**Background**

Can makers ship empty, open-topped food cans in bulk, stacked loose in layers with a sheet between layers. We need a robot palletizer that lifts a whole layer from an infeed belt, sets it on the stack, and also fetches the sheets and empty pallets. We build heavy machinery, with our own foundry and machine shop.

**Goals**

- Payload 240 kg at the tool flange, including any head; reach 3,200 mm.
- Three layers a minute, each with its sheet.
- Cans of steel or aluminium, 54 to 168 mm across, with mouths of at least 50 mm.
- Layers and sheets measure 1,118 x 1,422 mm. A sheet weighs about 1 kg.
- Pallets have the same outline and weigh up to 35 kg. Their top deck is up to 45 mm thick, and the fork openings in their ends include the lines 385 mm either side of the middle, clear to 120 mm below the deck's top.
- With the stack centred 2,200 mm from the robot's axis, work from a pallet deck at 600 mm to a stack top at 2,700 mm above the floor.
- An emergency stop or an opened gate must not drop the layer.
- If control fails at full speed, the slewing and lifting movements must still be arrested.

**Constraints**

- Footprint on the floor within 1,250 mm square; installed mass below 2.6 t.
- Indoor packaging hall, up to 40 °C. Any air blown at the cans must be filtered.
- Three-phase 400 V, 14 kW for the whole cell; compressed air at 5.5 bar.
- Tool flange to ISO 9409-1, 160 mm bolt circle.
- 200 machines a year, middle price: cost matters, but downtime costs the user more.
- We can't grind gear teeth, and the volume doesn't pay for hard tooling.

The designer's answer:

**What the brief asks of the arm**

The flange load is 240 x 9.81 = 2,354 N. It acts up to 3,200 mm from the slewing axis and always hangs level. Three layers a minute, each with a sheet, leave 20 s for two round trips.

**Keeping a wide load level**

1. *Five driven axes.* These are A1 (slew), A2 (shoulder), A3 (elbow), A5 (wrist tilt) and A6 (head turn). A sixth axis, forearm roll, would add a drive out on the arm for a movement that no trip uses. A parallelogram of rods would level the head without a wrist motor, but adds rods and joints along both links. I let the controller turn A5 instead.

2. *Link lengths.* Shoulder offset 350, link arm 1,356, forearm 1,220 and hand 280 mm add up to 3,206 mm. A2 stops 5 degrees above level, which leaves 3,201 mm; a link arm of 1,350 mm would miss the reach by 5 mm.

3. *A pedestal 1,800 mm high.* The pickup face hangs 898 mm below the wrist axis. Standing on the floor, the arm would lift it to only 1,670 mm at 2,200 mm radius, even with the wrist at its limit. On the pedestal the shoulder is at 2,475 mm, and a level forearm gives 2,475 + 1,310 - 898 = 2,887 mm. The lowest face height there is about 495 mm. A much taller pedestal would lose the 600 mm deck.

4. *A hollow, anchored pedestal.* Two folded 12 mm channels form an 870 mm square box on an 1,100 mm sole with twelve M24 anchors. Filling the box with concrete would add about 3 t and break the mass limit. At an estimated tilting moment of 49 kN m the walls see about 6 MPa with the arm over a corner.

**Torque, and the weight of the arm itself**

5. *A hydropneumatic balancer at A2.* At full reach the payload brings 2,354 N x 2.85 m = 6.7 kN m. With the arm's own weight I estimate 12.0 kN m, twice what the drive holds continuously. A counterweight 0.8 m behind the shoulder would need about a tonne. A cylinder with a 63 mm bore and a 36 mm rod has 2,099 mm² on the rod side, so 196 bar pulls 41 kN and takes off about 8.3 kN m.

6. *Drives.* Rated torque is the lesser of the reducer's rating and motor x ratio x 0.8.
   - A1: 4.9 kN m, with no weight to hold. Its 12.25 kN m peak gives the payload alone (240 x 3.2² = 2,458 kg m²) at most 5 rad/s².
   - A2: holds 3.7 of 5.8 kN m.
   - A3: payload 2,354 N x 1.5 m = 3.5 kN m; with the forearm and wrist 4.9 of 4.9 kN m.
   - A5: payload 0.66 kN m, in all 0.8 of 1.225 kN m.
   - A6: 0.97 kN m. A 240 kg plate of the head's size has about 70 kg m², so it gets 14 rad/s².

   The angular-contact pairs inside the bought reducers also carry the joints. A1's must be confirmed with its supplier for the 49 kN m.

7. *Iron behind, aluminium in front.* Base, column and link arm are ductile iron. Forearm and swing frame are A356, because A3 has no torque left for a heavier forearm. The column's wall is 13 mm, but 26 mm on the side that carries the balancer's pull past the opening for the A1 motor.

**Stopping a runaway arm**

8. *Crushable buffers on A1, A2 and A3.* Polyurethane blocks crush and are then renewed. At A1's 105 deg/s the payload alone carries ½ x 2,458 x 1.83² = 4.1 kJ; with the arm and rotor I estimate 7.2 kJ, against 7.5 kJ in a pad. A1 turns through more than 360 degrees, so a fixed stop would cut its range. A dog on the column throws a pawl from one pad to the other instead.

**Holding hundreds of loose cans**

9. *Suction through one perforated plate.* Magnets don't hold aluminium, side clamps depend on thin cans pressing on each other, and single cups would need a new pattern for every can size. An open mouth is itself a cup: 10 mbar on a 65 mm mouth pulls about 3 N, and such a can weighs 0.6 N. The 3 mm holes are staggered at 34 x 40 mm, so a 50 mm mouth takes in a whole hole anywhere clear of the four sheet-cup housings. Soft 8 mm foam seals the rims.

10. *A side-channel blower on the column.* Suction with this much leakage needs flow more than depth, and an ejector would waste compressed air. The 5.5 kW blower turns with the column, so its 100 mm hose needn't cross A1. A valve reverses the flow to release the cans. A 5 micron cartridge in the suction silencer filters both directions.

11. *A shallow box.* Tray, plate and five ribs are 3 mm 5052 sheet, 80 mm deep. It overhangs the layer by 24 mm a side and hangs from two beams by eight pillars. The inner pillars stand over the outer ribs, which keeps most of the load off the bare tray. Four 6 mm plates, each welded round two pillars, stiffen the tray there.

12. *Sheets, pallets and stray cans.* Four air-driven cups lift the sheet. Four guard bars drop 80 mm round the layer. Four hooks on two shafts reach 71 mm under the pallet's deck. Half a pallet at the toes' tips asks 172 N x 0.165 m = 28 N m of a shaft; its actuator gives 50. The end guard bars then drop behind the hooks' jaws and lock them.

**Cables and hose**

13. Fourteen leads rise through the hollow A1 reducer. Eight of them go on in conduit loops at A2 and A3, and the tool lead and air line pass through A6. The vacuum hose hangs in a free loop at the head, so the controller keeps A6 between -20 and 160 degrees. The head is alike both ways round, so half a turn is enough.

**Making, at 200 a year**

- Large arm bodies: sand castings with draft, and 4 mm of stock on the main machined faces. Patterns suit this volume.
- Spur gears of A1 and A6: hobbed in quenched and tempered 42CrMo4, then nitrided. This avoids a quench after cutting, and so the flank grinding that we can't do.
- Pedestal, head plates and brackets: cut plate, folded or welded where needed. Mating faces on the pedestal, neck and suction plate are milled after welding.
- Balancer: mostly turned parts; the barrel's bore, the rod and the pins are ground.
- Bought: motors with brakes, reducers, bearings, seals, accumulators, blower, valves and air actuators.

**Assembly and service**

1. Weld and anchor the pedestal.
2. Join column, A1 reducer and base; lower them onto two pins and bolt down.
3. Add the A1 motor, the A2 drive and the link arm, then the balancer without pressure. Fill, bleed and charge it once both ends are pinned.
4. Add the forearm with its A3 and A5 drives, then the wrist.
5. Add the blower set, then the bench-built head.
6. Connect the harness, whose clamps went on with each body, and master each axis with an 8 mm gauge pin.

In service, buffers unscrew, the filter lifts out once its hose cuff is off, and a plugged hatch opens each bay of the box.

**Check against the brief**

The stronger end stops asked for below aren't in the model that follows yet, and they hold up its release.

- Payload 240 kg: to be confirmed. By estimate the drives hold it at rated torque, but A3 has no margin at full reach: forearm and wrist must be weighed and, if heavier than estimated, lightened or given a larger A3 reducer. A1's bearing awaits its supplier's word. The head takes an estimated 161 kg of it.
- Reach 3,200 mm: met. With A2 at its limit, 350 + 1,356 x cos 5° + 1,220 + 280 = 3,201 mm.
- Heights 600 to 2,700 mm: met, 495 to 2,887 mm at 2,200 mm radius.
- Three layers a minute: to be tested. Slewing a quarter turn and back takes 1.7 s at full speed; acceleration, lifting and settling take the rest.
- Can range: the plate's hole pattern meets it clear of the sheet-cup housings, as a whole hole always lies within 22.9 + 1.5 = 24.4 mm of a mouth's middle, inside its 25. The foam's holes are 6 mm, so a small rim can lie across one and leak; the grip there, at the housings and at both ends of the range is to be tested.
- Sheets and pallets: met by size and load; head and pallet come to 196 kg, and the hooks swing no lower than 114 mm below the foam, within the openings' 120. The thickest deck leaves the hooks' toes only 3 mm, so the controller sets the head down on the pallet before they close.
- Layer held in a stop: to be tested. The cabinet's stop circuit, which like the gate's lock isn't in the model yet, keeps the blower running while the brakes close. A mains failure would still drop the cans, so a spring locks the gate and only power opens it, which the lock gets once the vacuum switch shows the head empty. A handle inside lets out anyone shut in.
- Runaway arrest: missed on A1, A2 and A3 if the failed control keeps driving, else to be tested. At triple current A1's motor gives 36 x 3 x 171 x 0.8 = 14.8 kN m, which adds 3.6 kJ over a pad's 0.244 rad of crush, so 10.8 kJ meet 7.5. On A2 the payload's motion, the drive and the unbalanced weight bring 2.5 + 3.1 + 0.6 = 6.2 kJ to a buffer of 5.6, even without the arm's own motion; on A3 the drive alone brings 16.7 kN m x 0.163 rad = 2.7 kJ to 2.2. A1's pads and A2's and A3's buffers must grow broader, with stronger blocks and lugs to match, but not taller: a deeper crush on A2 would drive the balancer's piston into its yoke. A1's dog dowels are highly stressed if only one bears, so each must be sized to take the whole blow. All these sizes have to be worked out together, with the arm's own motion counted. A5 and A6 have software limits only.
- 14 kW: to be tested. The blower's motor gives 5.5 kW and draws a little more, which leaves about 8 kW on average for the rest. The five axis motors are rated 21.1 kW together, so a cap on their shared draw has to be worked out with the cycle.
- Mass: met by estimate, 2.3 t. Footprint: met, 1,100 mm square.
- Supplies and flange pattern: met, with 400 V motors, 5.5 bar air, and eleven M12 threads and a 12 mm dowel on 160 mm.
- Filtered air: met at the blower. Dust drawn into the hose and box can still be blown back, so both need cleaning, at an interval to be settled before release.
- 40 °C: to be tested; the balancer may then reach 277 bar after a fast stroke, under its 330 bar burst disc.
- Price: not costed; castings and bought parts still have to be priced.
- Also weak: in the bare 3 mm tray the pillar welds would see an estimated 20 MPa range against a fatigue limit of 23, too thin a margin for welds that carry the box overhead. In the 6 mm plates the same bending gives a quarter of that, 20 / 4 = 5 MPa. The plates' edge welds still lie on 3 mm sheet, so the box needs an endurance test.

design.py (build123d, millimetres) builds the pieces and their assembly, and ends with product, the parts list, where each made piece names the folder of its shop programs. Its other words: bodies: what moves as one, the first standing still; joins: how the copies of a body hold; joints: a tree, each at 0 in the pose drawn; stops: copies that meet at the end of a range; loops: pins that close a linkage; couples: gears, screws, belts and cables; followers: pushed along until they touch; cables: drawn only; order: each copy with the way it comes from, and how far; show: about six seconds of the product at work; stands: false if it is held, hung or bolted down; mounted: what a wall, door or bench holds; pushed: stays until it is moved on; yearly: how many are made in a year; spec: the ratings, loads, sizes and flows of such a product; drives: what moves each axis; tools: tool points with their payload. Part 1 of 5:

FILE: design.py
"""Five-axis palletizing robot, 240 kg at 3,200 mm, on a pedestal, with a vacuum layer head for loose cans."""

import functools
import math
from bisect import bisect
from collections import namedtuple
from itertools import accumulate

from build123d import *


# ---- Axes. Each link has x forward, y to its left and z up.
PEDESTAL_H = 1800
SHOULDER_X, SHOULDER_Z = 350, 675
LINK_L, FOREARM_L = 1356, 1220
HAND_X, HAND_DROP = 280, 250
A1, A2, A3 = 41.5, -76.5, 91.5
A5, A6 = 90 - A2 - A3, 90 - A1
RANGE = {"A1": (-185, 185), "A2": (-140, -5), "A3": (0, 155), "A5": (-45, 122), "A6": (-350, 350)}  # A5 only keeps the flange level; further back its offset hand meets the forearm

FLOOR = Location()
FOOT = Pos(0, 0, PEDESTAL_H) * Rot(0, 0, 90)
COLUMN = FOOT * Rot(0, 0, -A1)
LINK = COLUMN * Pos(SHOULDER_X, 0, SHOULDER_Z) * Rot(0, A2, 0)
FOREARM = LINK * Pos(LINK_L, 0, 0) * Rot(0, A3, 0)
WRIST = FOREARM * Pos(FOREARM_L, 0, 0) * Rot(0, A5 - 90, 0)
HEAD = WRIST * Pos(HAND_X, 0, -HAND_DROP) * Rot(0, 0, -A6)
HERE, DOWN, LEFT, RIGHT, AHEAD = Location(), Rot(180, 0, 0), Rot(-90, 0, 0), Rot(90, 0, 0), Rot(0, 90, 0)  # where z points

# ---- Shop sizes
STOCK, DRAFT = 4, 2  # on castings
PLAY, PRESS, LEAD = 0.04, 0.04, 0.8  # off a pilot, on a pressed pin, lead-in chamfer
PITCH = {3: 0.5, 4: 0.7, 5: 0.8, 6: 1, 8: 1.25, 10: 1.5, 12: 1.75, 16: 2, 20: 2.5, 24: 3}
CLEAR = {3: 3.4, 4: 4.5, 5: 5.5, 6: 6.6, 8: 9, 10: 11, 12: 13.5, 16: 17.5, 20: 22, 24: 26}
CAP_HEAD = {3: (5.5, 2.5), 4: (7, 3), 5: (8.5, 4), 6: (10, 5), 8: (13, 6), 10: (16, 8), 12: (18, 10), 16: (24, 14)}
WASHER = {10: (10.5, 20, 2), 12: (13, 24, 2.5)}  # ISO 7089, 300 HV, under heads that bear on aluminium at wrist and neck
# Screws are 10.9, dowels m6 in reamed holes, pilot bores H7. All threads are set with thread lock, all motors with flange sealant
TOOLING_D = 6.6  # holes by which a casting is clamped for machining

# A row of like holes; z of "at" points out of the metal. kind: drill, flat (bottom), ream or tap.
Holes = namedtuple("Holes", "at spots d depth kind through pitch", defaults=("drill", False, None))
# A machined face or bore, cut from "above" over the plane of "at" to "depth" under it; "inner" is open already.
Seat = namedtuple("Seat", "at d depth above inner fit square", defaults=(0, 0, False, False))
MIDDLE = [(0, 0)]


def polar(radius, angle):
    return radius * math.cos(math.radians(angle)), radius * math.sin(math.radians(angle))


def ring(diameter, count, start=0):
    return [polar(diameter / 2, start + 360 * k / count) for k in range(count)]


def shifted(spots, by):
    return [(x + by[0], y + by[1]) for x, y in spots]


def corners(x, y):
    return [(x, y), (-x, y), (-x, -y), (x, -y)]


# ---- Drives. A reducer has z = 0 at its carrier's face and z toward the motor
Reducer = namedtuple("Reducer", "name od body out length f0 f1 case_pcd case_n case_m case_screw out_pcd out_n out_m out_screw hub sun bore ratio kg")
REDUCER = {
    "A1": Reducer("hollow cycloidal reducer, RV-500C class, 4900 N m", 480, 400, 330, 125, 60, 95, 446, 18, 16, 60, 270, 12, 16, 60, 35, 152, 104, 37.34, 112),
    "A2": Reducer("cycloidal reducer, RV-700N class, 7000 N m", 410, 340, 280, 170, 44, 130, 378, 16, 16, 110, 224, 18, 16, 65, 40, 50, 0, 203.5, 102),
    "A3": Reducer("cycloidal reducer, RV-500N class, 4900 N m", 340, 280, 230, 138, 42, 98, 312, 16, 12, 80, 184, 12, 16, 65, 40, 50, 0, 192.75, 57),
    "A5": Reducer("cycloidal reducer, RV-125N class, 1225 N m", 226, 180, 144, 84, 23, 58, 204, 12, 10, 55, 112, 9, 12, 50, 29, 36, 0, 161, 14),
    "A6": Reducer("hollow cycloidal reducer, RV-100C class, 980 N m", 250, 200, 166, 74, 20, 50, 228, 12, 10, 45, 124, 12, 8, 35, 21, 98, 68, 36.75, 17),
}
Plug = namedtuple("Plug", "piece thread pitch out nut length")
M23_PLUG, M40_PLUG = Plug("Motor plug", 23, 1, 22, 28, 52), Plug("Power plug", 40, 1.5, 32, 52, 80)
Motor = namedtuple("Motor", "name side pilot pcd m flange screw shaft reach key length seal wall kg plugs")
LARGE = Motor("servo motor 400 V 5.5 kW 36 N m, 24 V brake, resolver", 192, 180, 215, 12, 15, 35, 32, 70, 10, 290, 72, 40, 30, (M40_PLUG, M23_PLUG))
SMALL = Motor("servo motor 400 V 2.3 kW 11 N m, 24 V brake, resolver", 126, 110, 130, 8, 11, 25, 24, 50, 8, 215, 52, 30, 12, (M23_PLUG, M23_PLUG))
MOTOR = {"A1": LARGE, "A2": LARGE, "A3": LARGE, "A5": SMALL, "A6": SMALL}
# wall: from a coaxial motor's flange to its reducer; 5 or more of metal stay between each screw hole's drill point and the oil
PILOT_H, SEAL_W, DOWEL_D, DOWEL_L, KEY_H, SHAFT_SHOULDER = 5, 10, 10, 24, 3.3, 3
DIAMOND_HEAD_D = 9.9  # a diamond dowel's head, over its lands: it has room toward the pilot for the scatter of both pieces
BONDED_SEAL = (6.7, 11, 1)  # under the head of each input gear's draw screw, so that no oil reaches the keyway
Spur = namedtuple("Spur", "module wheel pinion width bore pcd m hub length tube tube_bore tube_top seal gap washer")
SPUR = {"A1": Spur(2.5, 110, 24, 25, 116, 134, 8, 52, 70, 100, 90, 205, 120, 5, 40), "A6": Spur(2, 90, 30, 20, 76, 88, 5, 44, 51.5, 65, 55, 140, 85, 6, 32)}
# The spur gears are finished after their steel is hardened and tempered, and then only nitrided, in place of carburising and flank grinding
CENTRES = {axis: s.module * (s.wheel + s.pinion) / 2 for axis, s in SPUR.items()}
TUBE_LIP, BACKLASH, PINION_NOSE, PINION_WAY, PINION_CLEAR = 6, 0.12, 3, 72, 2
END_WASHER_T, END_WASHER_GAP, SUNK_HEAD_D = 4, 0.5, 13.44  # a screw in the shaft's end and a washer clamp each pinion's nose to the shaft's shoulder
SEAL_LEAD = (2.5, 7)  # the taper, across and along, over which a lip seal slides onto a cable tube
PLUG_DOWN = 62  # a motor's plugs, from its end
RIM_UNDER = {axis: g.f0 for axis, g in REDUCER.items()} | {"A1": 28}  # where a case's flange begins
# Mastering: at A1 0, A2 -90, A3 90, A5 90 and A6 0 a gauge pin passes from each hub into its reducer's case, and the resolver's count is set
GAUGE_D, GAUGE_DEPTH, GAUGE_ANGLES = 8, 12, {"A1": (40, 40), "A2": (180, 90), "A3": (0, -90), "A5": (30, 30)}  # on the hub, on the case
A6_GAUGE_DROP = 4  # A6's pin lies radially, under the carrier's face
LINK_Y, WRIST_Y, BASE_H, FLANGE_T = -150, -75, 235, 30
A1_MOTOR_Z, A6_MOTOR_Z, A6_MOTOR_ANGLE = 436, -86, 72
CASE_AT = {"A1": Pos(0, 0, BASE_H), "A2": Pos(SHOULDER_X, LINK_Y, SHOULDER_Z) * LEFT, "A3": Pos(0, LINK_Y, 0) * LEFT, "A5": Pos(FOREARM_L, WRIST_Y, 0) * LEFT, "A6": Pos(HAND_X, 0, FLANGE_T - HAND_DROP)}
CARRIER_AT = {"A1": Pos(0, 0, BASE_H), "A2": Pos(0, LINK_Y, 0) * LEFT, "A3": Pos(LINK_L, LINK_Y, 0) * LEFT, "A5": Pos(0, WRIST_Y, 0) * LEFT, "A6": Pos(0, 0, FLANGE_T)}
MOTOR_AT = {axis: CASE_AT[axis] * Pos(0, 0, REDUCER[axis].length + MOTOR[axis].wall) * Rot(0, 0, turn) for axis, turn in (("A2", 180), ("A3", 0), ("A5", 180))}
MOTOR_AT["A1"] = Pos(-CENTRES["A1"], 0, A1_MOTOR_Z)
MOTOR_AT["A6"] = Pos(HAND_X, 0, A6_MOTOR_Z) * Rot(0, 0, A6_MOTOR_ANGLE) * Pos(CENTRES["A6"], 0, 0) * Rot(0, 0, 90)

# ---- Pedestal
PEDESTAL_W, PEDESTAL_WALL, PEDESTAL_BEND = 870, 12, 24
TOP_W, TOP_T, TOP_HOLE = 900, 33, 400
SOLE_W, SOLE_T, SOLE_HOLE, ANCHOR_AT = 1100, 25, 640, 495
ANCHORS = [(x, y) for a in (-ANCHOR_AT, ANCHOR_AT) for b in (-380, 0, 380) for x, y in ((a, b), (b, a))]

# ---- Base
FOOT_W, FOOT_T, FOOT_PAD, CONE_R = 830, 32, 230, 350
SOLES, SOLE_PAD, SOLE_RISE, PAD_SINK = corners(318, 318), 180, 5, 2  # four machined soles, on four pads milled into the pedestal's top
FOOT_BOLTS, FOOT_PINS, PIN_SINK = corners(365, 270) + corners(270, 365), [(365, 365), (-365, -365)], 22
BUTTRESS_H = 188
BOX_X, BOX_L, BOX_W, BOX_H, BOX_FLOOR, BOX_WALL, LID_T = -373, 200, 340, 128, 20, 18, 4  # connector box
GASKET_T, GASKET_FITTED = 2, 1.7  # under its lid
ENTRY_Z, ENTRY_WAY, ENTRY_T, ENTRY_SCREWS = 58, (112, 36), 17, corners(65, 16)  # the leads leave it by a sealed frame with the Han 24B pattern
BOARD_L, BOARD_W, BOARD_T, BOARD_R, BOARD_Y, BOARD_LIFT = 110, 140, 1.6, 3, 48, 12  # resolver board
BOARD_HOLES = corners(BOARD_L / 2 - 6, BOARD_W / 2 - 6) + [(BOARD_L / 2 - 6, 0), (6 - BOARD_L / 2, 0)]
# The sockets take side-entry hoods of 120 x 43 x 76, which stand 8 outside the path of A1's dog; their levers swing lengthwise
SOCKET_X, SOCKET_Y, SOCKET_PITCH, DATA_SOCKET, AIR_SOCKET = -12, -120, 64, (20, 130), (-44, 130)
*MOTOR_SOCKETS, TOOL_SOCKET = [(SOCKET_X, SOCKET_Y + k * SOCKET_PITCH) for k in range(4)]
SOCKETS = {"Motor socket": MOTOR_SOCKETS, "Tool socket": [TOOL_SOCKET], "Data socket": [DATA_SOCKET], "Air socket": [AIR_SOCKET]}
EARTH_AT = {"box": Pos(-400, -75, BOX_FLOOR), "foot": Pos(-215, -385, FOOT_T), "pedestal": Pos(-115, -410, PAD_SINK)}  # M8 in bare metal
SOCKET_CUT, SOCKET_SCREWS, ROUND_SCREWS, SOCKET_DEPTH = (112, 35), corners(65, 16), corners(12.5, 12.5), 16  # Han 24B and M23 panel patterns

# ---- End stops. Each is met 1 degree past the range; its buffer crushes, and is renewed after a crash
STOP_T, STOP_SINK, LUG_W, LUG_H, BUFFER_H, TALL_BUFFER_H, BUFFER_SOLE = 40, 20, 50, 42, 60, 80, 8  # the tall buffer stops the arm at full reach
Stop = namedtuple("Stop", "angle inner outer meets")  # a lug cast on the link arm, and how many degrees from a block's middle it meets the buffer
STOPS = {"A2": Stop(5, 217, 307, 21.5), "A3": Stop(178.75, 178, 228, 22.75)}
# A block's gap between case screws; its buffer's side, piece and height; its tongue's depth at the tip; its screws behind the gap.
StopBlock = namedtuple("StopBlock", "gap side buffer height tip behind", defaults=(0, None, BUFFER_H, 22, 2))
STOP_BLOCKS = {"A1": {"stop dog": StopBlock(9)},
               "A2": {"stop block": StopBlock(1, -1, "Tall buffer", TALL_BUFFER_H, 40, 3), "back stop block": StopBlock(9, 1, "Buffer")},
               "A3": {"stop block": StopBlock(0, 1, "Small buffer"), "back stop block": StopBlock(9, -1, "Small buffer")}}
# A1 turns more than a whole turn: its dog throws a pawl on the base over, from one pad to the other. The dog meets the pawl's round head, so that it isn't lifted.
# A run at full speed, reach and load brings 7.2 kJ with the rotor; a pad takes 7.5 kJ in 46 of crush, which is 14 degrees of A1 and about 200 kN on the dog.
PAWL_X, PAWL_Z, PAWL_L, PAWL_W, PAWL_T, PAWL_HEAD_D, PAWL_LEAN = 290, 60, 225, 56, 70, 116, 30.5
PAWL_PIN_D, PAWL_PIN_L, PAWL_BUSH_D, PAWL_BUSH_L = 25, 120, 28, 30
TOWER_L, TOWER_W, TOWER_H, CHEEK_WALL, PAWL_PAD_L, PAWL_PAD_H, PAWL_PAD_AT = 120, 440, 142, 35, 70, 80, 128
DOG_T, DOG_R, DOG_TIP, DOG_TAPER, DOG_DOWEL_D, DOG_DOWEL_L = 50, 317, 16, 19, 20, 60  # it reaches past the edge of the leaning pawl's head; its flanks lie flat on the pawl at the end of the crush
DOG_PLAY = 0.2  # round each of its dowels, so that both go in

# ---- Harness, of robot cable rated for 360 degrees of twist a metre
Lead = namedtuple("Lead", "d entry lane")  # its place in the box's entry frame, and in the bundle (to the left, across)
ARM_LEADS = {"A3 power": Lead(14, (-48, 9), (17, 0)), "A3 signal": Lead(7, (16, -9), (-21, 0)), "A5 power": Lead(11, (-48, -9), (6, 16)), "A5 signal": Lead(7, (0, -9), (-10, 15)),
             "A6 power": Lead(11, (-32, -9), (6, -16)), "A6 signal": Lead(7, (-16, -9), (-10, -15)), "tool": Lead(9, (32, 9), (-10, 0)), "air": Lead(10, (48, 9), (2, 0))}
LEADS = ARM_LEADS | {"A1 power": Lead(14, (-32, 9), (24, 24)), "A1 signal": Lead(7, (48, -9), (-18, 28)), "A2 power": Lead(14, (-16, 9), (24, -24)), "A2 signal": Lead(7, (32, -9), (4, -32)),
                     "blower": Lead(11, (0, 9), (34, 0)), "valve": Lead(6, (16, 9), (36, -13))}
HARNESS_D, CLAMP_D, CLAMP_T, CLAMP_SCREWS, WINDOW_D = 58, 130, 8, ring(112, 4, 45), 90  # a flanged clamp ends each conduit and shuts its window
CLAMP_MOUTH, CLAMP_FLOOR, CLAMP_BACK = 16, -14, -30
COLUMN_CLAMP, FOREARM_CLAMP = Pos(320, 70, 908) * Rot(0, 0, 90), Pos(340, 35, -160) * DOWN * Rot(0, 0, 90)
LINK_CLAMPS = [Pos(x, -148, z) * LEFT for x, z in ((390, -60), (820, 0))]
RISER_H, RISER_T, RISER_SCREWS = 75, 25, [(0, -70), (0, 70)]  # the clamp over A1's tube
COMB_H, COMB_DROP, COMB_LANES, COMB_SCREWS = 35, 25, (-54, -18, 18, 54), [(-36, 0), (36, 0)]  # clamps on the swing frame and under the cross tubes
WRIST_GLANDS_AT, WRIST_GLANDS = Pos(960, 119, 0) * LEFT, dict(zip(("air", "A6 power", "A6 signal", "tool"), corners(20, 20)))

# ---- Balancer
PIVOT_X, PIVOT_Z, BALANCER_Y, EYE_X, EYE_Z = -438, 631, -245, 20, 212
PIN_D, RACE_D, BEARING_D, EYE_W = 50, 63, 80, 40  # a sealed two-row roller bearing SL04 5010 PP in each eye
EYE_D, COLLAR_T, FORK_GAP, ABUT_D, CAP_D, CAP_T = 112, 17, 46, 62, 104, 8
EYE_FLOAT, PIVOT_SCREWS, PIVOT_GRIP = 1, ring(82, 8, 22.5), 7.5  # the rear eye is captive between the pivot pin's flange and its cap
BARREL_D, BARREL_BORE, BARREL_FROM, BARREL_TO, BARREL_THREAD = 80, 63, 74, 410, 26  # the buffers stop the arm before the piston ends
LOCK_NUT_D, LOCK_NUT_T, BACK_OFF = 105, 15, 1  # the rear eye is backed off until it lies square to the yoke, and locked by a KM16 nut
ROD_D, ROD_THREAD, ROD_STUD, PISTON_L, PISTON_BACK, EYE_NECK = 36, 24, 30, 40, 500, 92
ROD_GROUND = ROD_D - 0.06  # f7 once it is chromed
YOKE_L, YOKE_W, YOKE_H, ACCUMULATOR_AT, GLAND_D, GLAND_L = 75, 96, 260, 108, 50, 26
PIVOT_FACE, LOBE_Y = BALANCER_Y + EYE_W / 2 + COLLAR_T, (-160, -312)
_eye = (Pos(SHOULDER_X - PIVOT_X, 0, SHOULDER_Z - PIVOT_Z) * Rot(0, A2, 0) * Pos(EYE_X, 0, EYE_Z)).position
BALANCER_SPAN = _eye.length
BALANCER = COLUMN * Pos(PIVOT_X, BALANCER_Y, PIVOT_Z) * Rot(0, math.degrees(math.atan2(_eye.X, _eye.Z)), 0)  # z along the rod

# ---- Sculpted bodies: x, low, high, -left, -right, fullness, widest line
COLUMN_ROWS = [(-535, 528, 734, -117, 119, 3, 0), (-430, 520, 738, -122, 124, 3, 0), (-290, 425, 765, -170, 146, 3.4, 0), (-120, 392, 790, -212, 146, 3.4, 0),
               (40, 392, 835, -232, 118, 3.4, 0), (190, 420, 884, -238, 62, 3.4, 0), (330, 451, 899, -230, 30, 3.4, 0), (574, 451, 899, -222, 30, 3.4, 0)]
COLUMN_ENDS = dict(start=(85, "dome"), end=(224, "z"), at=Plane.XZ)
LINK_ROWS = [(-205, -205, 205, 156, 300, (4.5, 5), 186), (40, -203, 203, 156, 304, (4.5, 5), 186), (300, -168, 168, 154, 310, (4.5, 4), 186), (600, -134, 134, 152, 304, 4, 186),
             (900, -122, 122, 152, 294, 4, 186), (1146, -134, 134, 154, 286, 4, 186), (1331, -167, 167, 156, 280, (4, 5), 186), (1526, -170, 170, 156, 278, (4, 5), 186)]
LINK_ENDS = dict(start=(205, "z"), end=(170, "z"), at=Plane.XZ)
FOREARM_ROWS = [(-186, -186, 186, -175, 58, (5, 3.5), -35), (25, -185, 185, -180, 60, (5, 3.5), -35), (280, -152, 150, -162, 74, 3.5, -35), (620, -120, 116, -136, 62, 3.5, -35),
                (980, -106, 104, -120, 34, 3.5, -35), (1195, -124, 124, -116, 22, (5, 3.5), -35), (1346, -126, 126, -114, 22, (5, 3.5), -35)]
FOREARM_ENDS = dict(start=(186, "z"), end=(126, "z"), at=Plane.XZ)
NECK_ROWS = [(368, -236, 236, -236, 236, 2, 0), (405, -228, 228, -226, 224, 2, 0), (455, -256, 250, -222, 178, 2, 0), (520, -310, 290, -214, 120, 2.1, 0), (620, -320, 290, -170, 70, 2.2, 0)]
NECK_ENDS = dict(at=Plane((0, 0, 0), (0, 0, 1), (0, -1, 0)))  # these rows rise
CHEEK_ROWS = [(-104, -104, 104, 78, 126, 4, 100), (15, -110, 103, 78, 128, 4, 100), (110, -146, 52, 74, 126, 4, 100), (200, -164, -36, 66, 122, 4, 96), (300, -160, -98, 84, 118, 3, 102)]
CHEEK_ENDS = dict(start=(104, "z"), at=Plane.XZ)
COLUMN_WALL, LINK_WALL, FOREARM_WALL = 13, 14, 13
BALANCER_WALL = 26  # the column's right side, which carries the balancer's pull from its pivot past the tub to A2
COLUMN_ROOM_ROWS = [(*row[:4], row[4] + COLUMN_WALL - BALANCER_WALL, *row[5:]) for row in COLUMN_ROWS]
SKIRT_R, A1_CEILING, A6_CEILING = 241, 403, -112
TUB_ROWS = [(z, -52, 325, -122, 185, 4.5, 0) for z in (670, 800, 950)]  # the opening over the A1 motor; these rows rise
TUB_DOME = 60
BOWL = {"A2": (35, 195, 158), "A3": (14, 174, 142), "A5": (38, 140, 92)}  # window round a motor: shift toward its plugs, half length, half height
SCOOP_R, ELBOW_RECESS_R, LOBE_R = 158, 122, 62
HORN_R, HORN_L, HORN_ANGLE = 75, 250, -30  # the horn that carries both cheeks of the balancer's fork into the link arm
LINK_RIB_AT, LINK_RIB_L, LINK_RIB_W, LINK_RIB_H, LINK_RIB_PITCH = Pos(400, -186, 156) * Rot(0, 7, 0), 140, 22, 12, 56  # two ribs on the link arm's back
SHOULDER_PAD = Pos(222, 880) * Rot(0, 0, 10)  # an oblong pad across the column's shoulder

# ---- Blower set, on the column
DECK_Z, DECK_T, REAR_PAD_Z, OUTRIGGER_T = 900, 15, 770, 15
FRONT_PAD, REAR_PAD = [(110, -2), (110, 62)], [(-385, -10), (-385, 60)]
BLOWER_AT, BLOWER_D, BLOWER_PCD, BLOWER_H = (-45, 100), 400, 430, 395
SILENCERS, SILENCER_D, STAY_H, STAY_T = [(205, 385), (95, 455)], 116, 450, 8
STAY_POSTS = [(195, 60), (15, 520)]
HOOD_AT, HOOD_L, HOOD_W, HOOD_T, HOOD_R, SHELF_T = (-395, 420), 200, 340, 3, 4, 8
VALVE_PORTS, VALVE_OUT, VALVE_PCD, ELBOW_R, ELBOW_TURN = [(0, 95), (0, -95)], (0, 60), 150, 120, 232
HOOD_POSTS, SHELF_SCREWS = corners(80, 150), [(130, -150), (130, 0), (130, 110), (-40, -192)]
HOSE_D, SPIGOT_D, CUFF_L, CUFF_LIP, HOLDER_H, HOLDER_STUD, SHELF_GLAND = 100, 88.9, 36, 3, 78, 15, (0, -142)
FILTER_D, FILTER_L, FILTER_RIM_D, FILTER_RIM_T = 78, 390, 85, 4  # it hangs in the suction silencer, so that air for blowing passes it too
COLUMN_HOLDERS = [(-575, -340, -48), (-250, -565, -15)]  # x, y, the way the hose runs
LINK_HOLDER_X, LINK_HOLDER_Y, HUB_POST_L = 960, -308, 180
FOREARM_HOLDERS, FOREARM_PAD_Y, BRACKET_T, BRACKET_RISE, BRACKET_OUT = (620, 985), -76, 8, 120, 85

# ---- Head, under the tool flange
ISO_PCD, ISO_PILOT, ISO_DOWEL_D, FLANGE_D = 160, 100, 12, 200  # ISO 9409-1-160-11-M12
NECK_L, NECK_D, NECK_WALL, NECK_TOP_T, NECK_FOOT_D, NECK_FOOT_T, NECK_PCD = 380, 220, 8, 20, 310, 18, 275
NECK_SPIGOT, NECK_SETBACK, NECK_FACING, WELD_GAP = 4, 8, 2, 0.3  # the tube sits on a spigot and in its foot, which is faced after welding
CROWN_L, CROWN_W, CROWN_T = 520, 440, 15
TUBE_W, TUBE_H, TUBE_WALL, BEAM_L, BEAM_Y, CROSS_L, CROSS_X = 80, 60, 5, 1380, 243, 600, 200
PILLAR_H, PILLAR_D, PILLAR_PITCH = 45, 28, 108
PICKUP_L, PICKUP_W, PICKUP_H, SHEET_T = 1470, 1166, 80, 3
BEAM_Z = -NECK_L - CROWN_T - TUBE_H
PICKUP_Z = BEAM_Z - TUBE_H - PILLAR_H
# Every can mouth of 50 or more covers a hole. With 333 cans on, 450 m3/h keep 10 mbar: 3 N on an open size 211 can that weighs 0.6 N.
# The plate is skimmed flat after welding and faced with soft foam (3 kPa at 40 %). The rims sink 1 to 3.5 into it under about 1.5 kN, and seal; one that lies across holes keeps 2.4 N.
FOAM_T, FOAM_HOLE, SKIM = 8, 6, 1
HATCH_D, HATCHES = 80, [(side * x, 385) for x in (136, 408, 640) for side in (-1, 1)]  # a plugged hole for cleaning each bay
SUCTION_D, SUCTION_PITCH, SUCTION_ROWS = 3, (34, 40), (42, 29)  # staggered
RIB_X, RIB_TABS, TAB_W = [8 * SUCTION_PITCH[0] * k for k in range(-2, 3)], (-405, -135, 135, 405), 30
PILLAR_X = RIB_X[-1], RIB_X[-1] + PILLAR_PITCH  # the inner pillars stand on the outer ribs, which take the load off the tray's sheet
PILLARS = [spot for x in PILLAR_X for spot in corners(x, BEAM_Y)]
PILLAR_PLATE, PILLAR_PLATE_T = (200, 90), 6  # welded to the tray round each two pillars, whose welds would tire the bare sheet
INLET_AT, INLET_H, SWITCH_AT, SWITCH_RISE = (170, -410), 90, (330, -410), 9
CUP_AT, WELL_D, WELL_RISE, CUP_STROKE = (648, 513), 50, 16, 50
GUARDS = [Rot(0, 0, turn) * Pos(reach / 2 - 45, 0, PICKUP_Z) for turn, reach in ((0, PICKUP_L), (90, PICKUP_W), (180, PICKUP_L), (270, PICKUP_W))]
GUARD_L, GUARD_W, GUARD_H, GUARD_OUT, GUARD_STROKE = 900, 20, 50, 60, 80
GUIDE_H, PAD_T, LIFT_BAR_T, HANGER_Y, GUIDE_SCREWS, YOKE_SCREWS = 130, 10, 10, 230, corners(17, 70), [(0, -20), (0, 20)]
LIFT_Z = PAD_T + GUIDE_H + GUARD_STROKE + 14
HANGER_L = LIFT_Z + PICKUP_H - GUARD_H
WINGS = [Rot(0, 0, turn) * Pos(0, 0, BEAM_Z) for turn in (0, 180)]
WING_X, WING_W, WING_T, HOOK_X, HOOK_Y, HOOK_RISE = (410, 880), 940, 10, 805, 385, 36.5  # the hooks enter the fork openings, 174 in from the pallet's sides
HOOK_L, HOOK_TOE, HOOK_T, HOOK_SHAFT, HOOK_SQUARE, PILLOW_Y, ROTARY_Y = 345, 165, 10, 25, 17, 360, 291
# Each toe reaches 71 under a top deck of up to 45, and its jaw presses on the deck's end. The guard bars then drop: the long sides' beside the pallet,
# the ends' behind the jaws, which locks the hooks shut. A pallet of 35 kg asks 17 N m of each shaft
PALLET_L, JAW_SQUEEZE, JAW_W, JAW_DROP, THROAT = 1422, 5, 24, 8, 48  # drop and throat: from the foam to the jaw's and the toe's top
HOOK_STOW, HOOK_OPEN = 50, 30  # folded in past upright; swung out to pass the pallet
PILLOW_SCREWS, ROTARY_SCREWS, TERMINAL_X, TERMINAL_SCREWS = [(-52.5, 0), (52.5, 0)], corners(45, 40), 520, corners(35, 90)


# ---------------------------------------------------------------- lofts


def section(x, y0, y1, z0, z1, n, mid, slope, side):
    """The outline across X at x: y0 to y1 wide at height mid, z0 to z1 high. n: 2 an ellipse, 3 full, 6 nearly square; (above, below) if they differ. Both halves lean in from mid by slope, the draft."""
    y, half, edges = (y0 + y1) / 2, (y1 - y0) / 2, []
    for high, power in zip((z1 - mid, z0 - mid), n if isinstance(n, tuple) else (n, n)):
        if abs(high) < 1e-6:
            edges.append(Edge.make_line((x, y1, mid), (x, y0, mid)))
            continue
        lean = min(slope * abs(high), 0.6 * half)
        turns = [k * math.pi / 400 for k in range(401)]
        rise = [abs(math.sin(t)) ** (2 / power) if 0 < k < 400 else 0 for k, t in enumerate(turns)]
        fine = [Vector(x, y + (half - lean * r) * math.copysign(abs(math.cos(t)) ** (2 / power), math.cos(t)), mid + high * r) for t, r in zip(turns, rise)]
        run = [0, *accumulate((b - a).length for a, b in zip(fine, fine[1:]))]
        spots = [(bisect(run, s := run[-1] * k / 12) - 1, s) for k in range(1, 12)]
        points = [fine[0], *(fine[i] + (fine[i + 1] - fine[i]) * ((s - run[i]) / (run[i + 1] - run[i])) for i, s in spots), fine[-1]]
        ways = [Vector(0, -lean, way * high).normalized() * (run[-1] / 12) for way in (1, -1)]
        edges.append(Edge.make_spline(points, ways, parameters=list(range(13)), scale=False))
    return Wire([edges[side < 0], Edge.make_line((x, y0, mid), (x, y1, mid))] if side else edges)


def rounded(s, depth, how):
    """Rows that close the end s over depth: a "dome", a barrel about "y" or "z" (which narrows at its tip, for draft), or "flat" with an edge of that radius."""
    x, y0, y1, z0, z1, n, mid = s
    y, out = (y0 + y1) / 2, []
    for f in (0.12, 0.2, 0.3, 0.4, 0.5, 0.6, 0.7, 0.8, 0.87, 0.93, 0.97, 0.99, 1):
        fy, fz = {"dome": (f, f), "y": (1, f), "z": (f, 1 - (1 - f) ** 4 * 1.3), "flat": (1, 1)}[how]
        edge = abs(depth) * (1 - f) * (how == "flat")
        out.append((x + depth * (1 - math.sqrt(1 - f * f)), y + (y0 - y) * fy + edge, y + (y1 - y) * fy - edge, mid + (z0 - mid) * fz + edge, mid + (z1 - mid) * fz - edge, n, mid))
    return out


def even(rows):
    """Rows at even steps, on curves that pass through the given ones and never overshoot them: a loft through uneven sections bulges."""
    flat = [(*r[:5], *(r[5] if isinstance(r[5], tuple) else (r[5], r[5])), r[6]) for r in rows]
    steps = [math.hypot(b[0] - a[0], max(abs(v - u) for u, v in zip(a[1:5], b[1:5]))) for a, b in zip(flat, flat[1:])]
    rates = [[(v - u) / h for u, v in zip(a, b)] for a, b, h in zip(flat, flat[1:], steps)]
    slopes = [rates[0], *([2 * p * q / (p + q) if p * q > 0 else 0 for p, q in zip(a, b)] for a, b in zip(rates, rates[1:])), rates[-1]]
    out, count = [], min(max(round(sum(steps) / 15), 20), 40)
    for i in range(count):
        s, k = i * sum(steps) / (count - 1), 0
        while k < len(steps) - 1 and s > steps[k]:
            s, k = s - steps[k], k + 1
        t, h = s / steps[k], steps[k]
        r = [(1 + 2 * t) * (1 - t) ** 2 * a + t * (1 - t) ** 2 * h * p + t * t * (3 - 2 * t) * b + t * t * (t - 1) * h * q for a, b, p, q in zip(flat[k], flat[k + 1], slopes[k], slopes[k + 1])]
        out.append((*r[:5], (r[5], r[6]), r[7]))
    return out


def laid(rows, wall, start, end, past):
    rows = [(*r[:5], r[5] if len(r) > 5 else 2.5, r[6] if len(r) > 6 else (r[3] + r[4]) / 2) for r in rows]
    if wall:
        slope = lambda k, i: (rows[min(k + 1, len(rows) - 1)][i] - rows[max(k - 1, 0)][i]) / (rows[min(k + 1, len(rows) - 1)][0] - rows[max(k - 1, 0)][0])
        rows = [(r[0], *(r[i] + wall * math.hypot(1, slope(k, i)) * (1 if i % 2 else -1) for i in range(1, 5)), *r[5:]) for k, r in enumerate(rows)]
    for way, how in ((1, start), (-1, end)):
        first, rest = (rows[0], rows[1:]) if way > 0 else (rows[-1], rows[-2::-1])
        first = (first[0] + way * (wall if how else -past * bool(wall)), *first[1:])
        rows = ((rounded(first, way * max(how[0] - wall, 1), how[1]) if how else [first]) + rest)[::way]
    return even(rows)


def body(rows, wall=0.0, start=None, end=None, side=0, past=1.0, draft=1.5, at=Plane.XY):
    """A smooth solid along X through rows (x, y0, y1, z0, z1, n, mid); n and mid may be left off; mid = z0 (a flat bottom) is for solid bodies with square or dome ends only.
    start, end: (depth, "dome", "y", "z" or "flat") closes that end inside the first or last x, round or with an edge radius, and the next row lies further in than depth; None cuts it square and leaves it open.
    With wall: the room inside, which runs past an open end. side: 1 or -1 gives only what lies above or below mid; a room then reaches 1 past it, so that a half shell is the one less the other. at: where X, Y and Z lie."""
    rows = [(*r[:6], r[6] - side * bool(wall)) for r in laid(rows, wall, start, end, past)]
    near = [(rows[max(k - 1, 0)], rows[min(k + 1, len(rows) - 1)]) for k in range(len(rows))]
    steep = [min(math.hypot(1, max(abs(b[1] - a[1]), abs(b[2] - a[2])) / (b[0] - a[0])), 4) for a, b in near]
    wires = [at * section(*r, math.tan(math.radians(draft)) * s, side) for r, s in zip(rows, steep)]
    breaks = [round(share * (len(wires) - 1)) for share in ((0, 0.08, 0.18, 0.36, 0.7, 0.87, 1) if start else (0, 1))]  # rounded ends are lofts of their own
    first, *rest = [Solid.make_loft(wires[a:b + 1], ruled=bool(wall)) for a, b in zip(breaks, breaks[1:])]
    return first.fuse(*rest, glue=True) if rest else first


# ---------------------------------------------------------------- features

CUT = Mode.SUBTRACT
SLOPE = math.tan(math.radians(DRAFT))
ON_PLANE = (Align.CENTER, Align.CENTER, Align.MIN)


def turned(points, at=HERE, mode=Mode.ADD):
    """Revolves (radius, z) or (radius, z, fillet) corners about the z axis of at."""
    revolve(at * (Plane.XZ * outline(points)), Axis(at), mode=mode)


def outline(points):
    """A polygon of (x, y) or (x, y, fillet) corners."""
    with BuildSketch(mode=Mode.PRIVATE) as sketch:
        with BuildLine():
            Polyline(*[p[:2] for p in points], close=True)
        make_face()
        for x, y, radius in (p for p in points if len(p) == 3):
            fillet(sketch.vertices().sort_by_distance((x, y, 0))[0], radius)
    return sketch.sketch


def slab(length, width, radius):
    with BuildSketch(mode=Mode.PRIVATE) as sketch:
        RectangleRounded(length, width, radius)
    return sketch.sketch


def oval(half_length, half_width):
    with BuildSketch(mode=Mode.PRIVATE) as sketch:
        Ellipse(half_length, half_width)
    return sketch.sketch


def teardrop(r0, r1, apart):
    """The outline round two circles, the second of them along x."""
    touch = math.degrees(math.acos((r0 - r1) / apart))
    with BuildSketch(mode=Mode.PRIVATE) as sketch:
        with BuildLine():
            first, second = CenterArc((0, 0), r0, touch, 360 - 2 * touch), CenterArc((apart, 0), r1, -touch, 2 * touch)
            Line(first @ 1, second @ 0)
            Line(second @ 1, first @ 0)
        make_face()
    return sketch.sketch


def hexagon(across):
    with BuildSketch(mode=Mode.PRIVATE) as sketch:
        RegularPolygon(across / 2, 6, major_radius=False)
    return sketch.sketch


def prism(sketch, z0, z1, at=HERE, mode=Mode.ADD, taper=0):
    place = at * Pos(0, 0, z0)
    extrude(place * sketch, abs(z1 - z0), dir=Plane(place).z_dir * math.copysign(1, z1 - z0), taper=taper, mode=mode)


def rod(d, z0, z1, at=HERE, mode=Mode.ADD, spots=MIDDLE):
    with Locations(*[at * Pos(x, y, z0) for x, y in spots]):
        Cylinder(d / 2, z1 - z0, align=ON_PLANE, mode=mode)


def boss(d, z0, z1, at=HERE, mode=Mode.ADD):
    """A drafted round, d across at z1 and wider toward z0."""
    turned([(0, z0), (d / 2 + SLOPE * abs(z1 - z0), z0), (d / 2, z1), (0, z1)], at, mode)


def block(x0, x1, y0, y1, z0, z1, at=HERE, mode=Mode.ADD):
    with Locations(at * Pos(x0, y0, z0)):
        Box(x1 - x0, y1 - y0, z1 - z0, align=Align.MIN, mode=mode)


def pierce(d, spots):
    """Holes right through, along z."""
    with Locations(*spots):
        Hole(d / 2)


def pitch_of(holes):
    return holes.pitch or PITCH[holes.d]


def cut_room(cut):
    """What a seat, or a row of holes, takes away."""
    r = cut.d / 2
    with BuildPart(mode=Mode.PRIVATE) as room:
        if isinstance(cut, Holes):
            rod(cut.d, -cut.depth, 0, cut.at, spots=cut.spots)
            if cut.kind == "tap" and not cut.through:
                rod(cut.d - pitch_of(cut), -cut.depth - 2 * pitch_of(cut), -cut.depth, cut.at, spots=cut.spots)
        elif cut.square:
            prism(slab(cut.d, cut.d, 26), -cut.depth, cut.above, cut.at)
        elif cut.fit:
            turned([(0, -cut.depth), (r, -cut.depth), (r, -LEAD), (r + LEAD, 0), (0, 0)], cut.at)
        else:
            rod(cut.d, -cut.depth, cut.above, cut.at)
    return room.part


def machine(cuts):
    """Takes a piece's seats, and then its holes, out of it."""
    for kind in (Seat, Holes):
        if rooms := [cut_room(cut) for cut in cuts.values() if isinstance(cut, kind)]:
            add(rooms, mode=CUT)


def case_spots(g):
    return ring(g.case_pcd, g.case_n, 180 / g.case_n)


def stop_screws(b):
    """The case screws that hold a stop block, counted from its gap."""
    return range(-b.behind, 2) if b.side > 0 else range(-2, b.behind)


def stop_spots(axis, *blocks):
    return [case_spots(REDUCER[axis])[b.gap + k] for b in blocks or STOP_BLOCKS.get(axis, {}).values() for k in stop_screws(b)]


def between_screws(g, gap=0):
    """The places on both sides of a stop's middle screws."""
    return [polar(g.case_pcd / 2, (gap + side) * 360 / g.case_n) for side in (-1, 1)]


def buffer_screws(length):
    return [(side * (length / 2 - 12), 0) for side in (-1, 1)]


def carrier_spots(g):
    return ring(g.out_pcd, g.out_n, 180 / g.out_n)


def case_cuts(axis):
    """Face, pilot bore and threads for a reducer's case, and the hole for the diamond dowel that clocks it."""
    g = REDUCER[axis]
    at = CASE_AT[axis] * Pos(0, 0, g.f1) * DOWN
    return {f"{axis} case face": Seat(at, g.od + 10, 0, STOCK + 1, g.body - 20),
            f"{axis} case pilot": Seat(at, g.body, g.length - g.f1 + 1, inner=g.body - 16, fit=True),
            f"{axis} case threads": Holes(at, case_spots(g), g.case_m, g.case_screw - g.f1 + g.f0 + 4, "tap"),
            f"{axis} case dowel": Holes(at, [(-g.case_pcd / 2, 0)], DOWEL_D, DOWEL_L / 2 + 1, "ream")}


def carrier_cuts(axis):
    """Pilot recess, bolt holes and bolt seat for a reducer's carrier, and the hole for the diamond dowel that clocks it."""
    g, at = REDUCER[axis], CARRIER_AT[axis]
    return {f"{axis} hub face": Seat(at * Pos(0, 0, PILOT_H), g.out + 44, 0, STOCK + 1),
            f"{axis} hub pilot": Seat(at * Pos(0, 0, PILOT_H), g.out, PILOT_H, fit=True),
            f"{axis} bolt seat": Seat(at * Pos(0, 0, -g.hub) * DOWN, g.out_pcd + 2 * g.out_m + 4, 0, STOCK + 1),
            f"{axis} bolt holes": Holes(at, carrier_spots(g), CLEAR[g.out_m], g.hub + STOCK, through=True),
            f"{axis} hub dowel": Holes(at, [(g.out_pcd / 2, 0)], DOWEL_D, DOWEL_L / 2 + 1, "ream")}


def motor_cuts(axis):
    """Face, pilot and threads for a motor, with the seal's seat or the pinion's way."""
    m, at = MOTOR[axis], MOTOR_AT[axis]
    cuts = {f"{axis} motor face": Seat(at, m.side + 6, 0, STOCK + 1, square=True),
            f"{axis} motor pilot": Seat(at, m.pilot, PILOT_H, fit=True),
            f"{axis} motor threads": Holes(at, ring(m.pcd, 4, 45), m.m, m.screw - m.flange + 3, "tap")}
    if axis == "A1":
        return cuts | {"A1 pinion way": Holes(at, MIDDLE, PINION_WAY, A1_MOTOR_Z - A1_CEILING + 5, through=True)}
    if axis == "A6":
        return cuts | {"A6 pinion way": Seat(at, PINION_WAY, SPUR[axis].length + SHAFT_SHOULDER + PINION_CLEAR)}
    return cuts | {f"{axis} seal seat": Seat(at * Pos(0, 0, -PILOT_H), m.seal, SEAL_W, fit=True), f"{axis} input way": Holes(at, MIDDLE, m.seal - 10, m.wall, through=True)}


def gauge_hole(axis, z, depth):
    """The hub's half of a mastering gauge."""
    return Holes(CARRIER_AT[axis] * Pos(0, 0, z), [polar(REDUCER[axis].case_pcd / 2, GAUGE_ANGLES[axis][0])], GAUGE_D, depth, "ream", True)


def spot_face(holes, d, depth):
    return Holes(holes.at * Pos(0, 0, depth), holes.spots, d, depth, "flat")


def oil_cuts(ports):
    """Spot face and thread for each plug of a gear chamber; ports: place, metal over it, and wall."""
    threads = {name: Holes(at, MIDDLE, 14, wall, "tap", True, 1.5) for name, (at, _, wall) in ports.items()}
    return {f"{name} face": spot_face(threads[name], 33, over) for name, (_, over, _) in ports.items()} | {f"{name} thread": holes for name, holes in threads.items()}


def clamp_threads(at):
    return Holes(at, CLAMP_SCREWS, 6, 15, "tap")


def carrier_boss(axis):
    g = REDUCER[axis]
    boss(g.out + 34, -25, PILOT_H + STOCK, CARRIER_AT[axis])


def case_pocket(axis):
    """The cast relief round a coaxial reducer's flange, and the pocket for its input end."""
    g, at = REDUCER[axis], CASE_AT[axis]
    boss(g.od + 4, g.f1 + 19, g.f1 - STOCK, at)
    turned([(0, g.f1 - STOCK), (g.od / 2 + 22, g.f1 - STOCK, 15), (g.od / 2 + 130, g.f1 - STOCK - 170), (0, g.f1 - STOCK - 170)], at, CUT)
    boss(g.body - 12, g.f1 - STOCK - 1, g.length + 3, at, CUT)


def gear_wall(axis):
    """Keeps a link's hollow off the metal that carries a coaxial reducer and its motor."""
    g, m = REDUCER[axis], MOTOR[axis]
    top = g.length + m.wall + STOCK
    turned([(0, g.f1 - 174), (g.od / 2 + 146, g.f1 - 174), (g.od / 2 + 28, g.f1 + 12), (g.od / 2 + 2, g.f1 + 44), (g.body / 2 - 2, g.length + 18), (min(m.pcd / 2 + 24, g.body / 2 - 10), top), (0, top)], CASE_AT[axis], CUT)


def bowl(axis):
    """The window round a motor, drawn out past the skin."""
    shift, a, b = BOWL[axis]
    top, at = 1.15 * MOTOR[axis].side, MOTOR_AT[axis] * Pos(shift, 0, 0)
    loft([at * Pos(0, 0, z) * oval(a + SLOPE * (top - z), b + SLOPE * (top - z)) for z in (STOCK + 2, top)])


# ---------------------------------------------------------------- castings: skin (with stock), room, cuts

LID_SCREWS = [(BOX_X + x, y) for x in (9 - BOX_L / 2, BOX_L / 2 - 9) for y in (28 - BOX_W / 2, -24, BOX_W / 2 - 28)] + [(BOX_X, 9 - BOX_W / 2), (BOX_X, BOX_W / 2 - 9)]
ENTRY_AT, PAWL_AT = Pos(BOX_X + BOX_L / 2 + 6, 0, ENTRY_Z) * Plane.YZ.location, Pos(PAWL_X, 0, PAWL_Z) * Plane.YZ.location
PAWL_FLANK, PAWL_FLOOR = PAWL_W / 2 + PAWL_PAD_H, PAWL_Z - PAWL_W / 2 - 6
PAWL_PADS = [PAWL_AT * Rot(0, 0, 90 - side * PAWL_LEAN) * Pos(PAWL_PAD_AT, -side * PAWL_FLANK) * face for side, face in ((1, LEFT), (-1, RIGHT))]
BASE_CUTS = {
    **{f"sole {k + 1}": Seat(Pos(*spot) * DOWN, SOLE_PAD + 10, 0, STOCK + 1, square=True) for k, spot in enumerate(SOLES)},
    **carrier_cuts("A1"),
    "cable way": Seat(Pos(0, 0, BASE_H), SPUR["A1"].tube_bore, REDUCER["A1"].hub + STOCK + 1),
    "tube recess": Seat(Pos(0, 0, BASE_H), SPUR["A1"].tube + 16, TUBE_LIP, fit=True),
    "foot spot faces": Holes(Pos(0, 0, FOOT_T + 3), FOOT_BOLTS, 48, 3, "flat"),
    "foot holes": Holes(Pos(0, 0, FOOT_T), FOOT_BOLTS, CLEAR[24], FOOT_T + 0.5, "flat", True),
    "foot pins": Holes(DOWN, [(x, -y) for x, y in FOOT_PINS], 20.1, FOOT_T + 3, "ream", True),
    "box rim": Seat(Pos(BOX_X - BOX_W / 2 + BOX_L / 2 - 6, 0, BOX_H), BOX_W + 20, 0, STOCK + 1, square=True),
    "lid threads": Holes(Pos(0, 0, BOX_H), LID_SCREWS, 6, 14, "tap"),
    "board spot faces": Holes(Pos(BOX_X, BOARD_Y, BOX_FLOOR + 2), BOARD_HOLES, 33, 2, "flat"),
    "board threads": Holes(Pos(BOX_X, BOARD_Y, BOX_FLOOR), BOARD_HOLES, 4, 10, "tap"),
    **{f"{name} earth face": Holes(EARTH_AT[name] * Pos(0, 0, 3), MIDDLE, 34, 3, "flat") for name in ("box", "foot")},
    **{f"{name} earth thread": Holes(EARTH_AT[name], MIDDLE, 8, BOX_FLOOR - SOLE_RISE, "tap", name == "box") for name in ("box", "foot")},
    "entry threads": Holes(ENTRY_AT, ENTRY_SCREWS, 5, 11, "tap"),
    "pawl pin hole": Holes(PAWL_AT * Pos(0, 0, TOWER_L / 2), MIDDLE, PAWL_PIN_D, TOWER_L + 1, "ream", True),
    "pawl drain": Holes(Pos(PAWL_X, 0, PAWL_FLOOR), MIDDLE, 12, PAWL_FLOOR - SOLE_RISE, through=True),
    **{f"pad threads {k + 1}": Holes(at, buffer_screws(PAWL_PAD_L), 6, 15, "tap") for k, at in enumerate(PAWL_PADS)},
    "gauge hole": gauge_hole("A1", BUTTRESS_H - BASE_H, 40),
    "tooling holes": Holes(Pos(0, 0, FOOT_T + 3), corners(385, 200), TOOLING_D, FOOT_T + 3 - SOLE_RISE, through=True),
}


def pawl_pocket(z, wall=0):
    """Half the pocket's width at height z, measured over a wall behind each pad."""
    cos, sin = polar(1, PAWL_LEAN)
    return (PAWL_FLANK + wall + (z - PAWL_Z) * sin) / cos

@functools.cache
def base_skin():
    with BuildPart() as skin:
        edge, waist = FOOT_W / 2, CONE_R + 16
        foot = [(waist, edge - FOOT_PAD - 50, 40), (edge, edge - FOOT_PAD, 40), (edge, edge, 45), (edge - FOOT_PAD, edge, 40), (edge - FOOT_PAD - 50, waist, 40)]
        prism(outline([(c * x - s * y, s * x + c * y, r) for c, s in ((1, 0), (0, 1), (-1, 0), (0, -1)) for x, y, r in foot]), SOLE_RISE, FOOT_T + 3, taper=DRAFT)
        for spot in SOLES:
            prism(slab(SOLE_PAD, SOLE_PAD, 42), -SOLE_RISE, STOCK, Pos(*spot) * DOWN, taper=5)
        turned([(0, 20), (CONE_R + 12, 20), (205, 196, 40), (186, BASE_H - 10), (0, BASE_H - 10)])
        carrier_boss("A1")
        for turn in range(45, 360, 90):  # a buttress over each foot
            loft([Rot(0, 0, turn) * Pos((150 + tip) / 2, 0, z) * slab(tip - 150, width, 28) for z, tip, width in ((30, 405, 190), (BUTTRESS_H, 250, 140))])
        prism(slab(BOX_L + 12, BOX_W + 12, 26), SOLE_RISE, BOX_H + STOCK, Pos(BOX_X, 0, 0), taper=DRAFT)
        prism(slab(TOWER_L + 24, TOWER_W, 24), 20, TOWER_H, Pos(PAWL_X - 12, 0, 0), taper=DRAFT)
        loft([Pos(PAWL_X, 0, z) * slab(PAWL_T + 2 + 2 * SLOPE * (z - PAWL_FLOOR), 2 * pawl_pocket(z), 2) for z in (PAWL_FLOOR, TOWER_H + 10)], mode=CUT)  # the pawl's pocket
    return skin.part


def base_prints():
    """Where the hollow opens: underneath, under each cheek of the pawl's pocket, at the box's top, and by a window in each buttress."""
    boss(2 * (CONE_R - 26), SOLE_RISE + 1, -30)
    outer = TOWER_W / 2 - 20
    for side in (-1, 1):
        mouth, roof = (Pos(PAWL_X, side * (pawl_pocket(z, CHEEK_WALL) + outer - SLOPE * z) / 2, z) * slab(PAWL_T - 2 * SLOPE * z, outer - SLOPE * z - pawl_pocket(z, CHEEK_WALL), 6) for z in (SOLE_RISE, 82))
        loft([mouth, roof])
        prism(mouth, 0, -35, taper=DRAFT)
    prism(slab(BOX_L - 2 * BOX_WALL + 8, BOX_W - 2 * BOX_WALL + 8, 14), BOX_FLOOR + 2, BOX_H + 40, Pos(BOX_X, 0, 0), taper=DRAFT)
    for turn in range(45, 360, 90):
        prism(slab(84, 90, 26), 60, 215, Rot(0, 0, turn) * Pos(303, 0, 0), taper=DRAFT)


@functools.cache
def base_room():
    under = BASE_H - REDUCER["A1"].hub - STOCK
    with BuildPart() as room:
        turned([(0, SOLE_RISE), (CONE_R - 26, SOLE_RISE), (CONE_R - 27, 42, 20), (188, under, 20), (0, under)])
        prism(slab(BOX_L + 12, BOX_W + 12, 26), SOLE_RISE + 1, BOX_H + 20, Pos(BOX_X, 0, 0), CUT)
        block(PAWL_X - TOWER_L / 2, CONE_R, -TOWER_W / 2, TOWER_W / 2, SOLE_RISE, TOWER_H, mode=CUT)
        base_prints()
        prism(slab(*ENTRY_WAY, 4), -60, 5, ENTRY_AT)
    return room.part


def make_base():
    with BuildPart() as part:
        add(base_skin())
        add(base_room(), mode=CUT)
        machine(BASE_CUTS)
    return part.part


PIVOT_AT = Pos(PIVOT_X, PIVOT_FACE, PIVOT_Z) * RIGHT
COLUMN_LUGS = [(585, 675), (-548, 635)]  # clamping lugs at nose and tail
COLUMN_PORTS = {name: (Pos(0, side * 224, A1_CEILING - 13) * face, 17, 20) for name, side, face in (("oil fill", 1, LEFT), ("oil level", -1, RIGHT))}  # at the top of A1's spur gears
RISER_AT = Pos(0, 0, A1_MOTOR_Z + STOCK)
COLUMN_CUTS = {
    **case_cuts("A1"), **motor_cuts("A1"), **case_cuts("A2"), **motor_cuts("A2"), **oil_cuts(COLUMN_PORTS),
    "clamp face": Seat(COLUMN_CLAMP, CLAMP_D + 40, 0, STOCK + 2, square=True),
    "clamp threads": clamp_threads(COLUMN_CLAMP),
    "harness window": Seat(COLUMN_CLAMP, WINDOW_D, 40),
    "side hole": Seat(Pos(60, 236, 725) * LEFT, 50, 38),
    "riser clamp threads": Holes(RISER_AT, RISER_SCREWS, 8, 18, "tap"),
    "tube seal seat": Seat(Pos(0, 0, A1_CEILING) * DOWN, SPUR["A1"].seal, SEAL_W, fit=True),
    "tube way": Seat(Pos(0, 0, A1_CEILING + SEAL_W) * DOWN, SPUR["A1"].tube + 6, A1_MOTOR_Z + STOCK + 1 - A1_CEILING - SEAL_W),
    "pivot face": Seat(PIVOT_AT, 120, 0, STOCK + 1),
    "pivot bore": Seat(PIVOT_AT, PIN_D, 54, fit=True),
    "pivot threads": Holes(PIVOT_AT, PIVOT_SCREWS, 8, 16, "tap"),
    "sprue flat": Seat(Pos(0, -SKIRT_R, 348) * RIGHT, 96, 2.5, 7),
    "front pad": Seat(Pos(FRONT_PAD[0][0] + 22, 29, DECK_Z), 170, 0, STOCK + 1),
    "rear pad": Seat(Pos(REAR_PAD[0][0], 25, REAR_PAD_Z), 150, 0, STOCK + 1),
    "front pad threads": Holes(Pos(0, 0, DECK_Z), FRONT_PAD, 12, 24, "tap"),
    "rear pad threads": Holes(Pos(0, 0, REAR_PAD_Z), REAR_PAD, 12, 22, "tap"),
    "upright tooling holes": Holes(Pos(0, 0, 700), [(x + math.copysign(14, x), y) for x, z in COLUMN_LUGS for y in (-9, 9)], TOOLING_D, 90, through=True),
    "cross tooling holes": Holes(Pos(0, -20, 0) * RIGHT, [(x, z + off) for x, z in COLUMN_LUGS for off in (-9, 9)], TOOLING_D, 40, through=True),
}


def pad(sketch, left, right, draft=DRAFT):
    """An outline in x and z, drawn out to both sides of y = 0 with draft."""
    prism(sketch, 0, right, RIGHT, taper=draft)
    prism(sketch, 0, -left, RIGHT, taper=draft)


@functools.cache
def column_skin():
    low = BASE_H + REDUCER["A1"].f1 - STOCK
    with BuildPart() as skin:
        add(body(COLUMN_ROWS, **COLUMN_ENDS))
        add(body(NECK_ROWS, **NECK_ENDS))
        turned([(0, low), (SKIRT_R, low), (SKIRT_R, 372, 12), (222, 390), (0, 390)])  # skirt
        turned([(0, 404), (150, 404, 45), (152, 520, 120), (110, 600), (0, 600)], Pos(-CENTRES["A1"], 0, 0))  # motor well
        case_pocket("A2")
        turned([(0, PIVOT_FACE), (74, PIVOT_FACE), (70, -104, 80), (56, -60, 80), (53, STOCK), (0, STOCK)], PIVOT_AT)
        pad(outline([(FRONT_PAD[0][0] + x, z, 5) for x, z in ((-28, 814), (72, 846), (72, DECK_Z + STOCK), (-28, DECK_Z + STOCK))]), 86, 22)
        prism(slab(130, 104, 10), 219, SKIRT_R + 2, Pos(20, 0, 615) * LEFT, taper=10)  # for the rating plate
        pad(Pos(REAR_PAD[0][0], REAR_PAD_Z - 31) * slab(56, 70, 6), 84, 36)
        pad(Pos(COLUMN_CLAMP.position.X, COLUMN_CLAMP.position.Z + STOCK - 32) * slab(CLAMP_D + 14, 66, 6), COLUMN_CLAMP.position.Y + CLAMP_D / 2 + 3, 8, 1.2)
        pad(SHOULDER_PAD * slab(36, 30, 10), 105, 12)
        for x, z in COLUMN_LUGS:
            pad(Pos(x - math.copysign(4, x), z) * slab(60, 40, 8), 20, 20)
    return skin.part


def tub():
    """The opening over the A1 motor, drawn out past the skin."""
    shoulder, top = TUB_ROWS[0][0] + TUB_DOME, TUB_ROWS[-1][0]
    with BuildPart(mode=Mode.PRIVATE) as opening:
        add(body(TUB_ROWS, start=(TUB_DOME, "dome"), end=(TUB_DOME, "dome"), **NECK_ENDS))
        split(bisect_by=Plane.XY.offset(shoulder), keep=Keep.BOTTOM)
        extrude(opening.faces().sort_by(Axis.Z)[-1], top - shoulder)
        for side in (-1, 1):  # draft on the end of its core print
            split(bisect_by=Plane((0, 0, top), z_dir=(0, side * SLOPE, 1)), keep=Keep.BOTTOM)
    add(opening.part)


def chamber_print():
    low = BASE_H + REDUCER["A1"].f1 - STOCK
    turned([(0, low - 60), (SKIRT_R + 10, low - 40), (SKIRT_R + 10, low - 1), (SKIRT_R, low), (0, low)])


@functools.cache
def column_room():
    floor = A1_MOTOR_Z + STOCK
    with BuildPart() as room:
        add(body(COLUMN_ROOM_ROWS, COLUMN_WALL, **COLUMN_ENDS))
        loft([Pos(0, y, z) * oval(a, b) for z, y, a, b in ((floor - 6, 14, 216, 188), (530, 48, 250, 138))])
        turned([(0, floor - 5), (137, floor - 5), (137, 520, 100), (96, 600), (0, 600)], Pos(-CENTRES["A1"], 0, 0))
        block(-600, 600, -300, 300, 300, floor, mode=CUT)
        turned([(0, -140), (58, -140), (36, -53), (0, -53)], PIVOT_AT)
        bowl("A2")
        gear_wall("A2")
        tub()
    return room.part


@functools.cache
def gear_chamber():
    g = REDUCER["A1"]
    top = BASE_H + g.length + 1
    with BuildPart() as room:
        chamber_print()
        turned([(0, BASE_H + 80), (g.body / 2 - STOCK, BASE_H + 80), (g.body / 2 - STOCK, top - 10), (206, top - 1), (206, A1_CEILING - 3), (203, A1_CEILING), (0, A1_CEILING)])
    return room.part


def make_column():
    with BuildPart() as part:
        add(column_skin())
        add(column_room(), mode=CUT)
        add(gear_chamber(), mode=CUT)
        machine(COLUMN_CUTS)
    return part.part


EYE_AT = Pos(EYE_X, LOBE_Y[1], EYE_Z) * RIGHT
EYE_PIN_SCREWS = ring(74, 4, 45)
STOP_LUGS = {axis: CARRIER_AT[axis] * Rot(0, 0, s.angle) * Pos((s.inner + s.outer) / 2, 0) for axis, s in STOPS.items()}
LINK_GAUGES = {"A2": gauge_hole("A2", -15, 32), "A3": gauge_hole("A3", -15, 80)}
LINK_HOLDER = Pos(LINK_HOLDER_X, LINK_HOLDER_Y, 0) * RIGHT
HUB_POST = Pos(0, LINK_Y - REDUCER["A2"].hub, 0) * RIGHT
LINK_LUGS = [polar(214, 150), polar(214, 235), *shifted([polar(179, 55), polar(179, -55)], (LINK_L, 0))]
LINK_CUTS = {
    **carrier_cuts("A2"), **carrier_cuts("A3"),
    **{f"clamp face {k + 1}": Seat(at, CLAMP_D + 12, 0, STOCK + 1, WINDOW_D - 10) for k, at in enumerate(LINK_CLAMPS)},
    **{f"clamp threads {k + 1}": clamp_threads(at) for k, at in enumerate(LINK_CLAMPS)},
    "outer lobe face": Seat(EYE_AT, 2 * LOBE_R + 6, 0, STOCK + 1),
    "eye pin threads": Holes(EYE_AT, EYE_PIN_SCREWS, 8, 16, "tap"),
    "eye pin bore": Seat(EYE_AT, PIN_D, LOBE_Y[0] - LOBE_Y[1] + 3, fit=True),
    **{f"{axis} gauge face": spot_face(hole, 20, 10) for axis, hole in LINK_GAUGES.items()},
    "A3 gauge mouth": spot_face(LINK_GAUGES["A3"]._replace(at=LINK_GAUGES["A3"].at * Pos(0, 0, -LINK_GAUGES["A3"].depth) * DOWN), 17, 28),
    **{f"{axis} gauge hole": hole for axis, hole in LINK_GAUGES.items()},
    "holder face": Seat(LINK_HOLDER, 62, 0, STOCK + 1),
    "holder thread": Holes(LINK_HOLDER, MIDDLE, 12, 18, "tap"),
    "post thread": Holes(HUB_POST, MIDDLE, 16, 26, "tap"),
    "tooling holes": Holes(Pos(0, -LINK_ROWS[0][6] - 8, 0) * RIGHT, LINK_LUGS, TOOLING_D, 26, through=True),
}


def link_hollows(grow):
    """The scoop over the shoulder's bolts and the recess over the elbow's; grown by a wall, what they take from the room."""
    floor = REDUCER["A2"].hub + STOCK - LINK_Y - 8 * grow
    with BuildSketch(mode=Mode.PRIVATE) as scoop:
        Circle(SCOOP_R + grow)
        with Locations((grow - 205, 0)):
            Rectangle(300, 600)
        fillet([v for v in scoop.vertices() if abs(v.Y) < 200 and v.X < 0], 20)
    prism(scoop.sketch, floor, 330, RIGHT, CUT, -DRAFT)
    boss(2 * (ELBOW_RECESS_R + grow), 330, floor, Pos(LINK_L, 0, 0) * RIGHT, CUT)
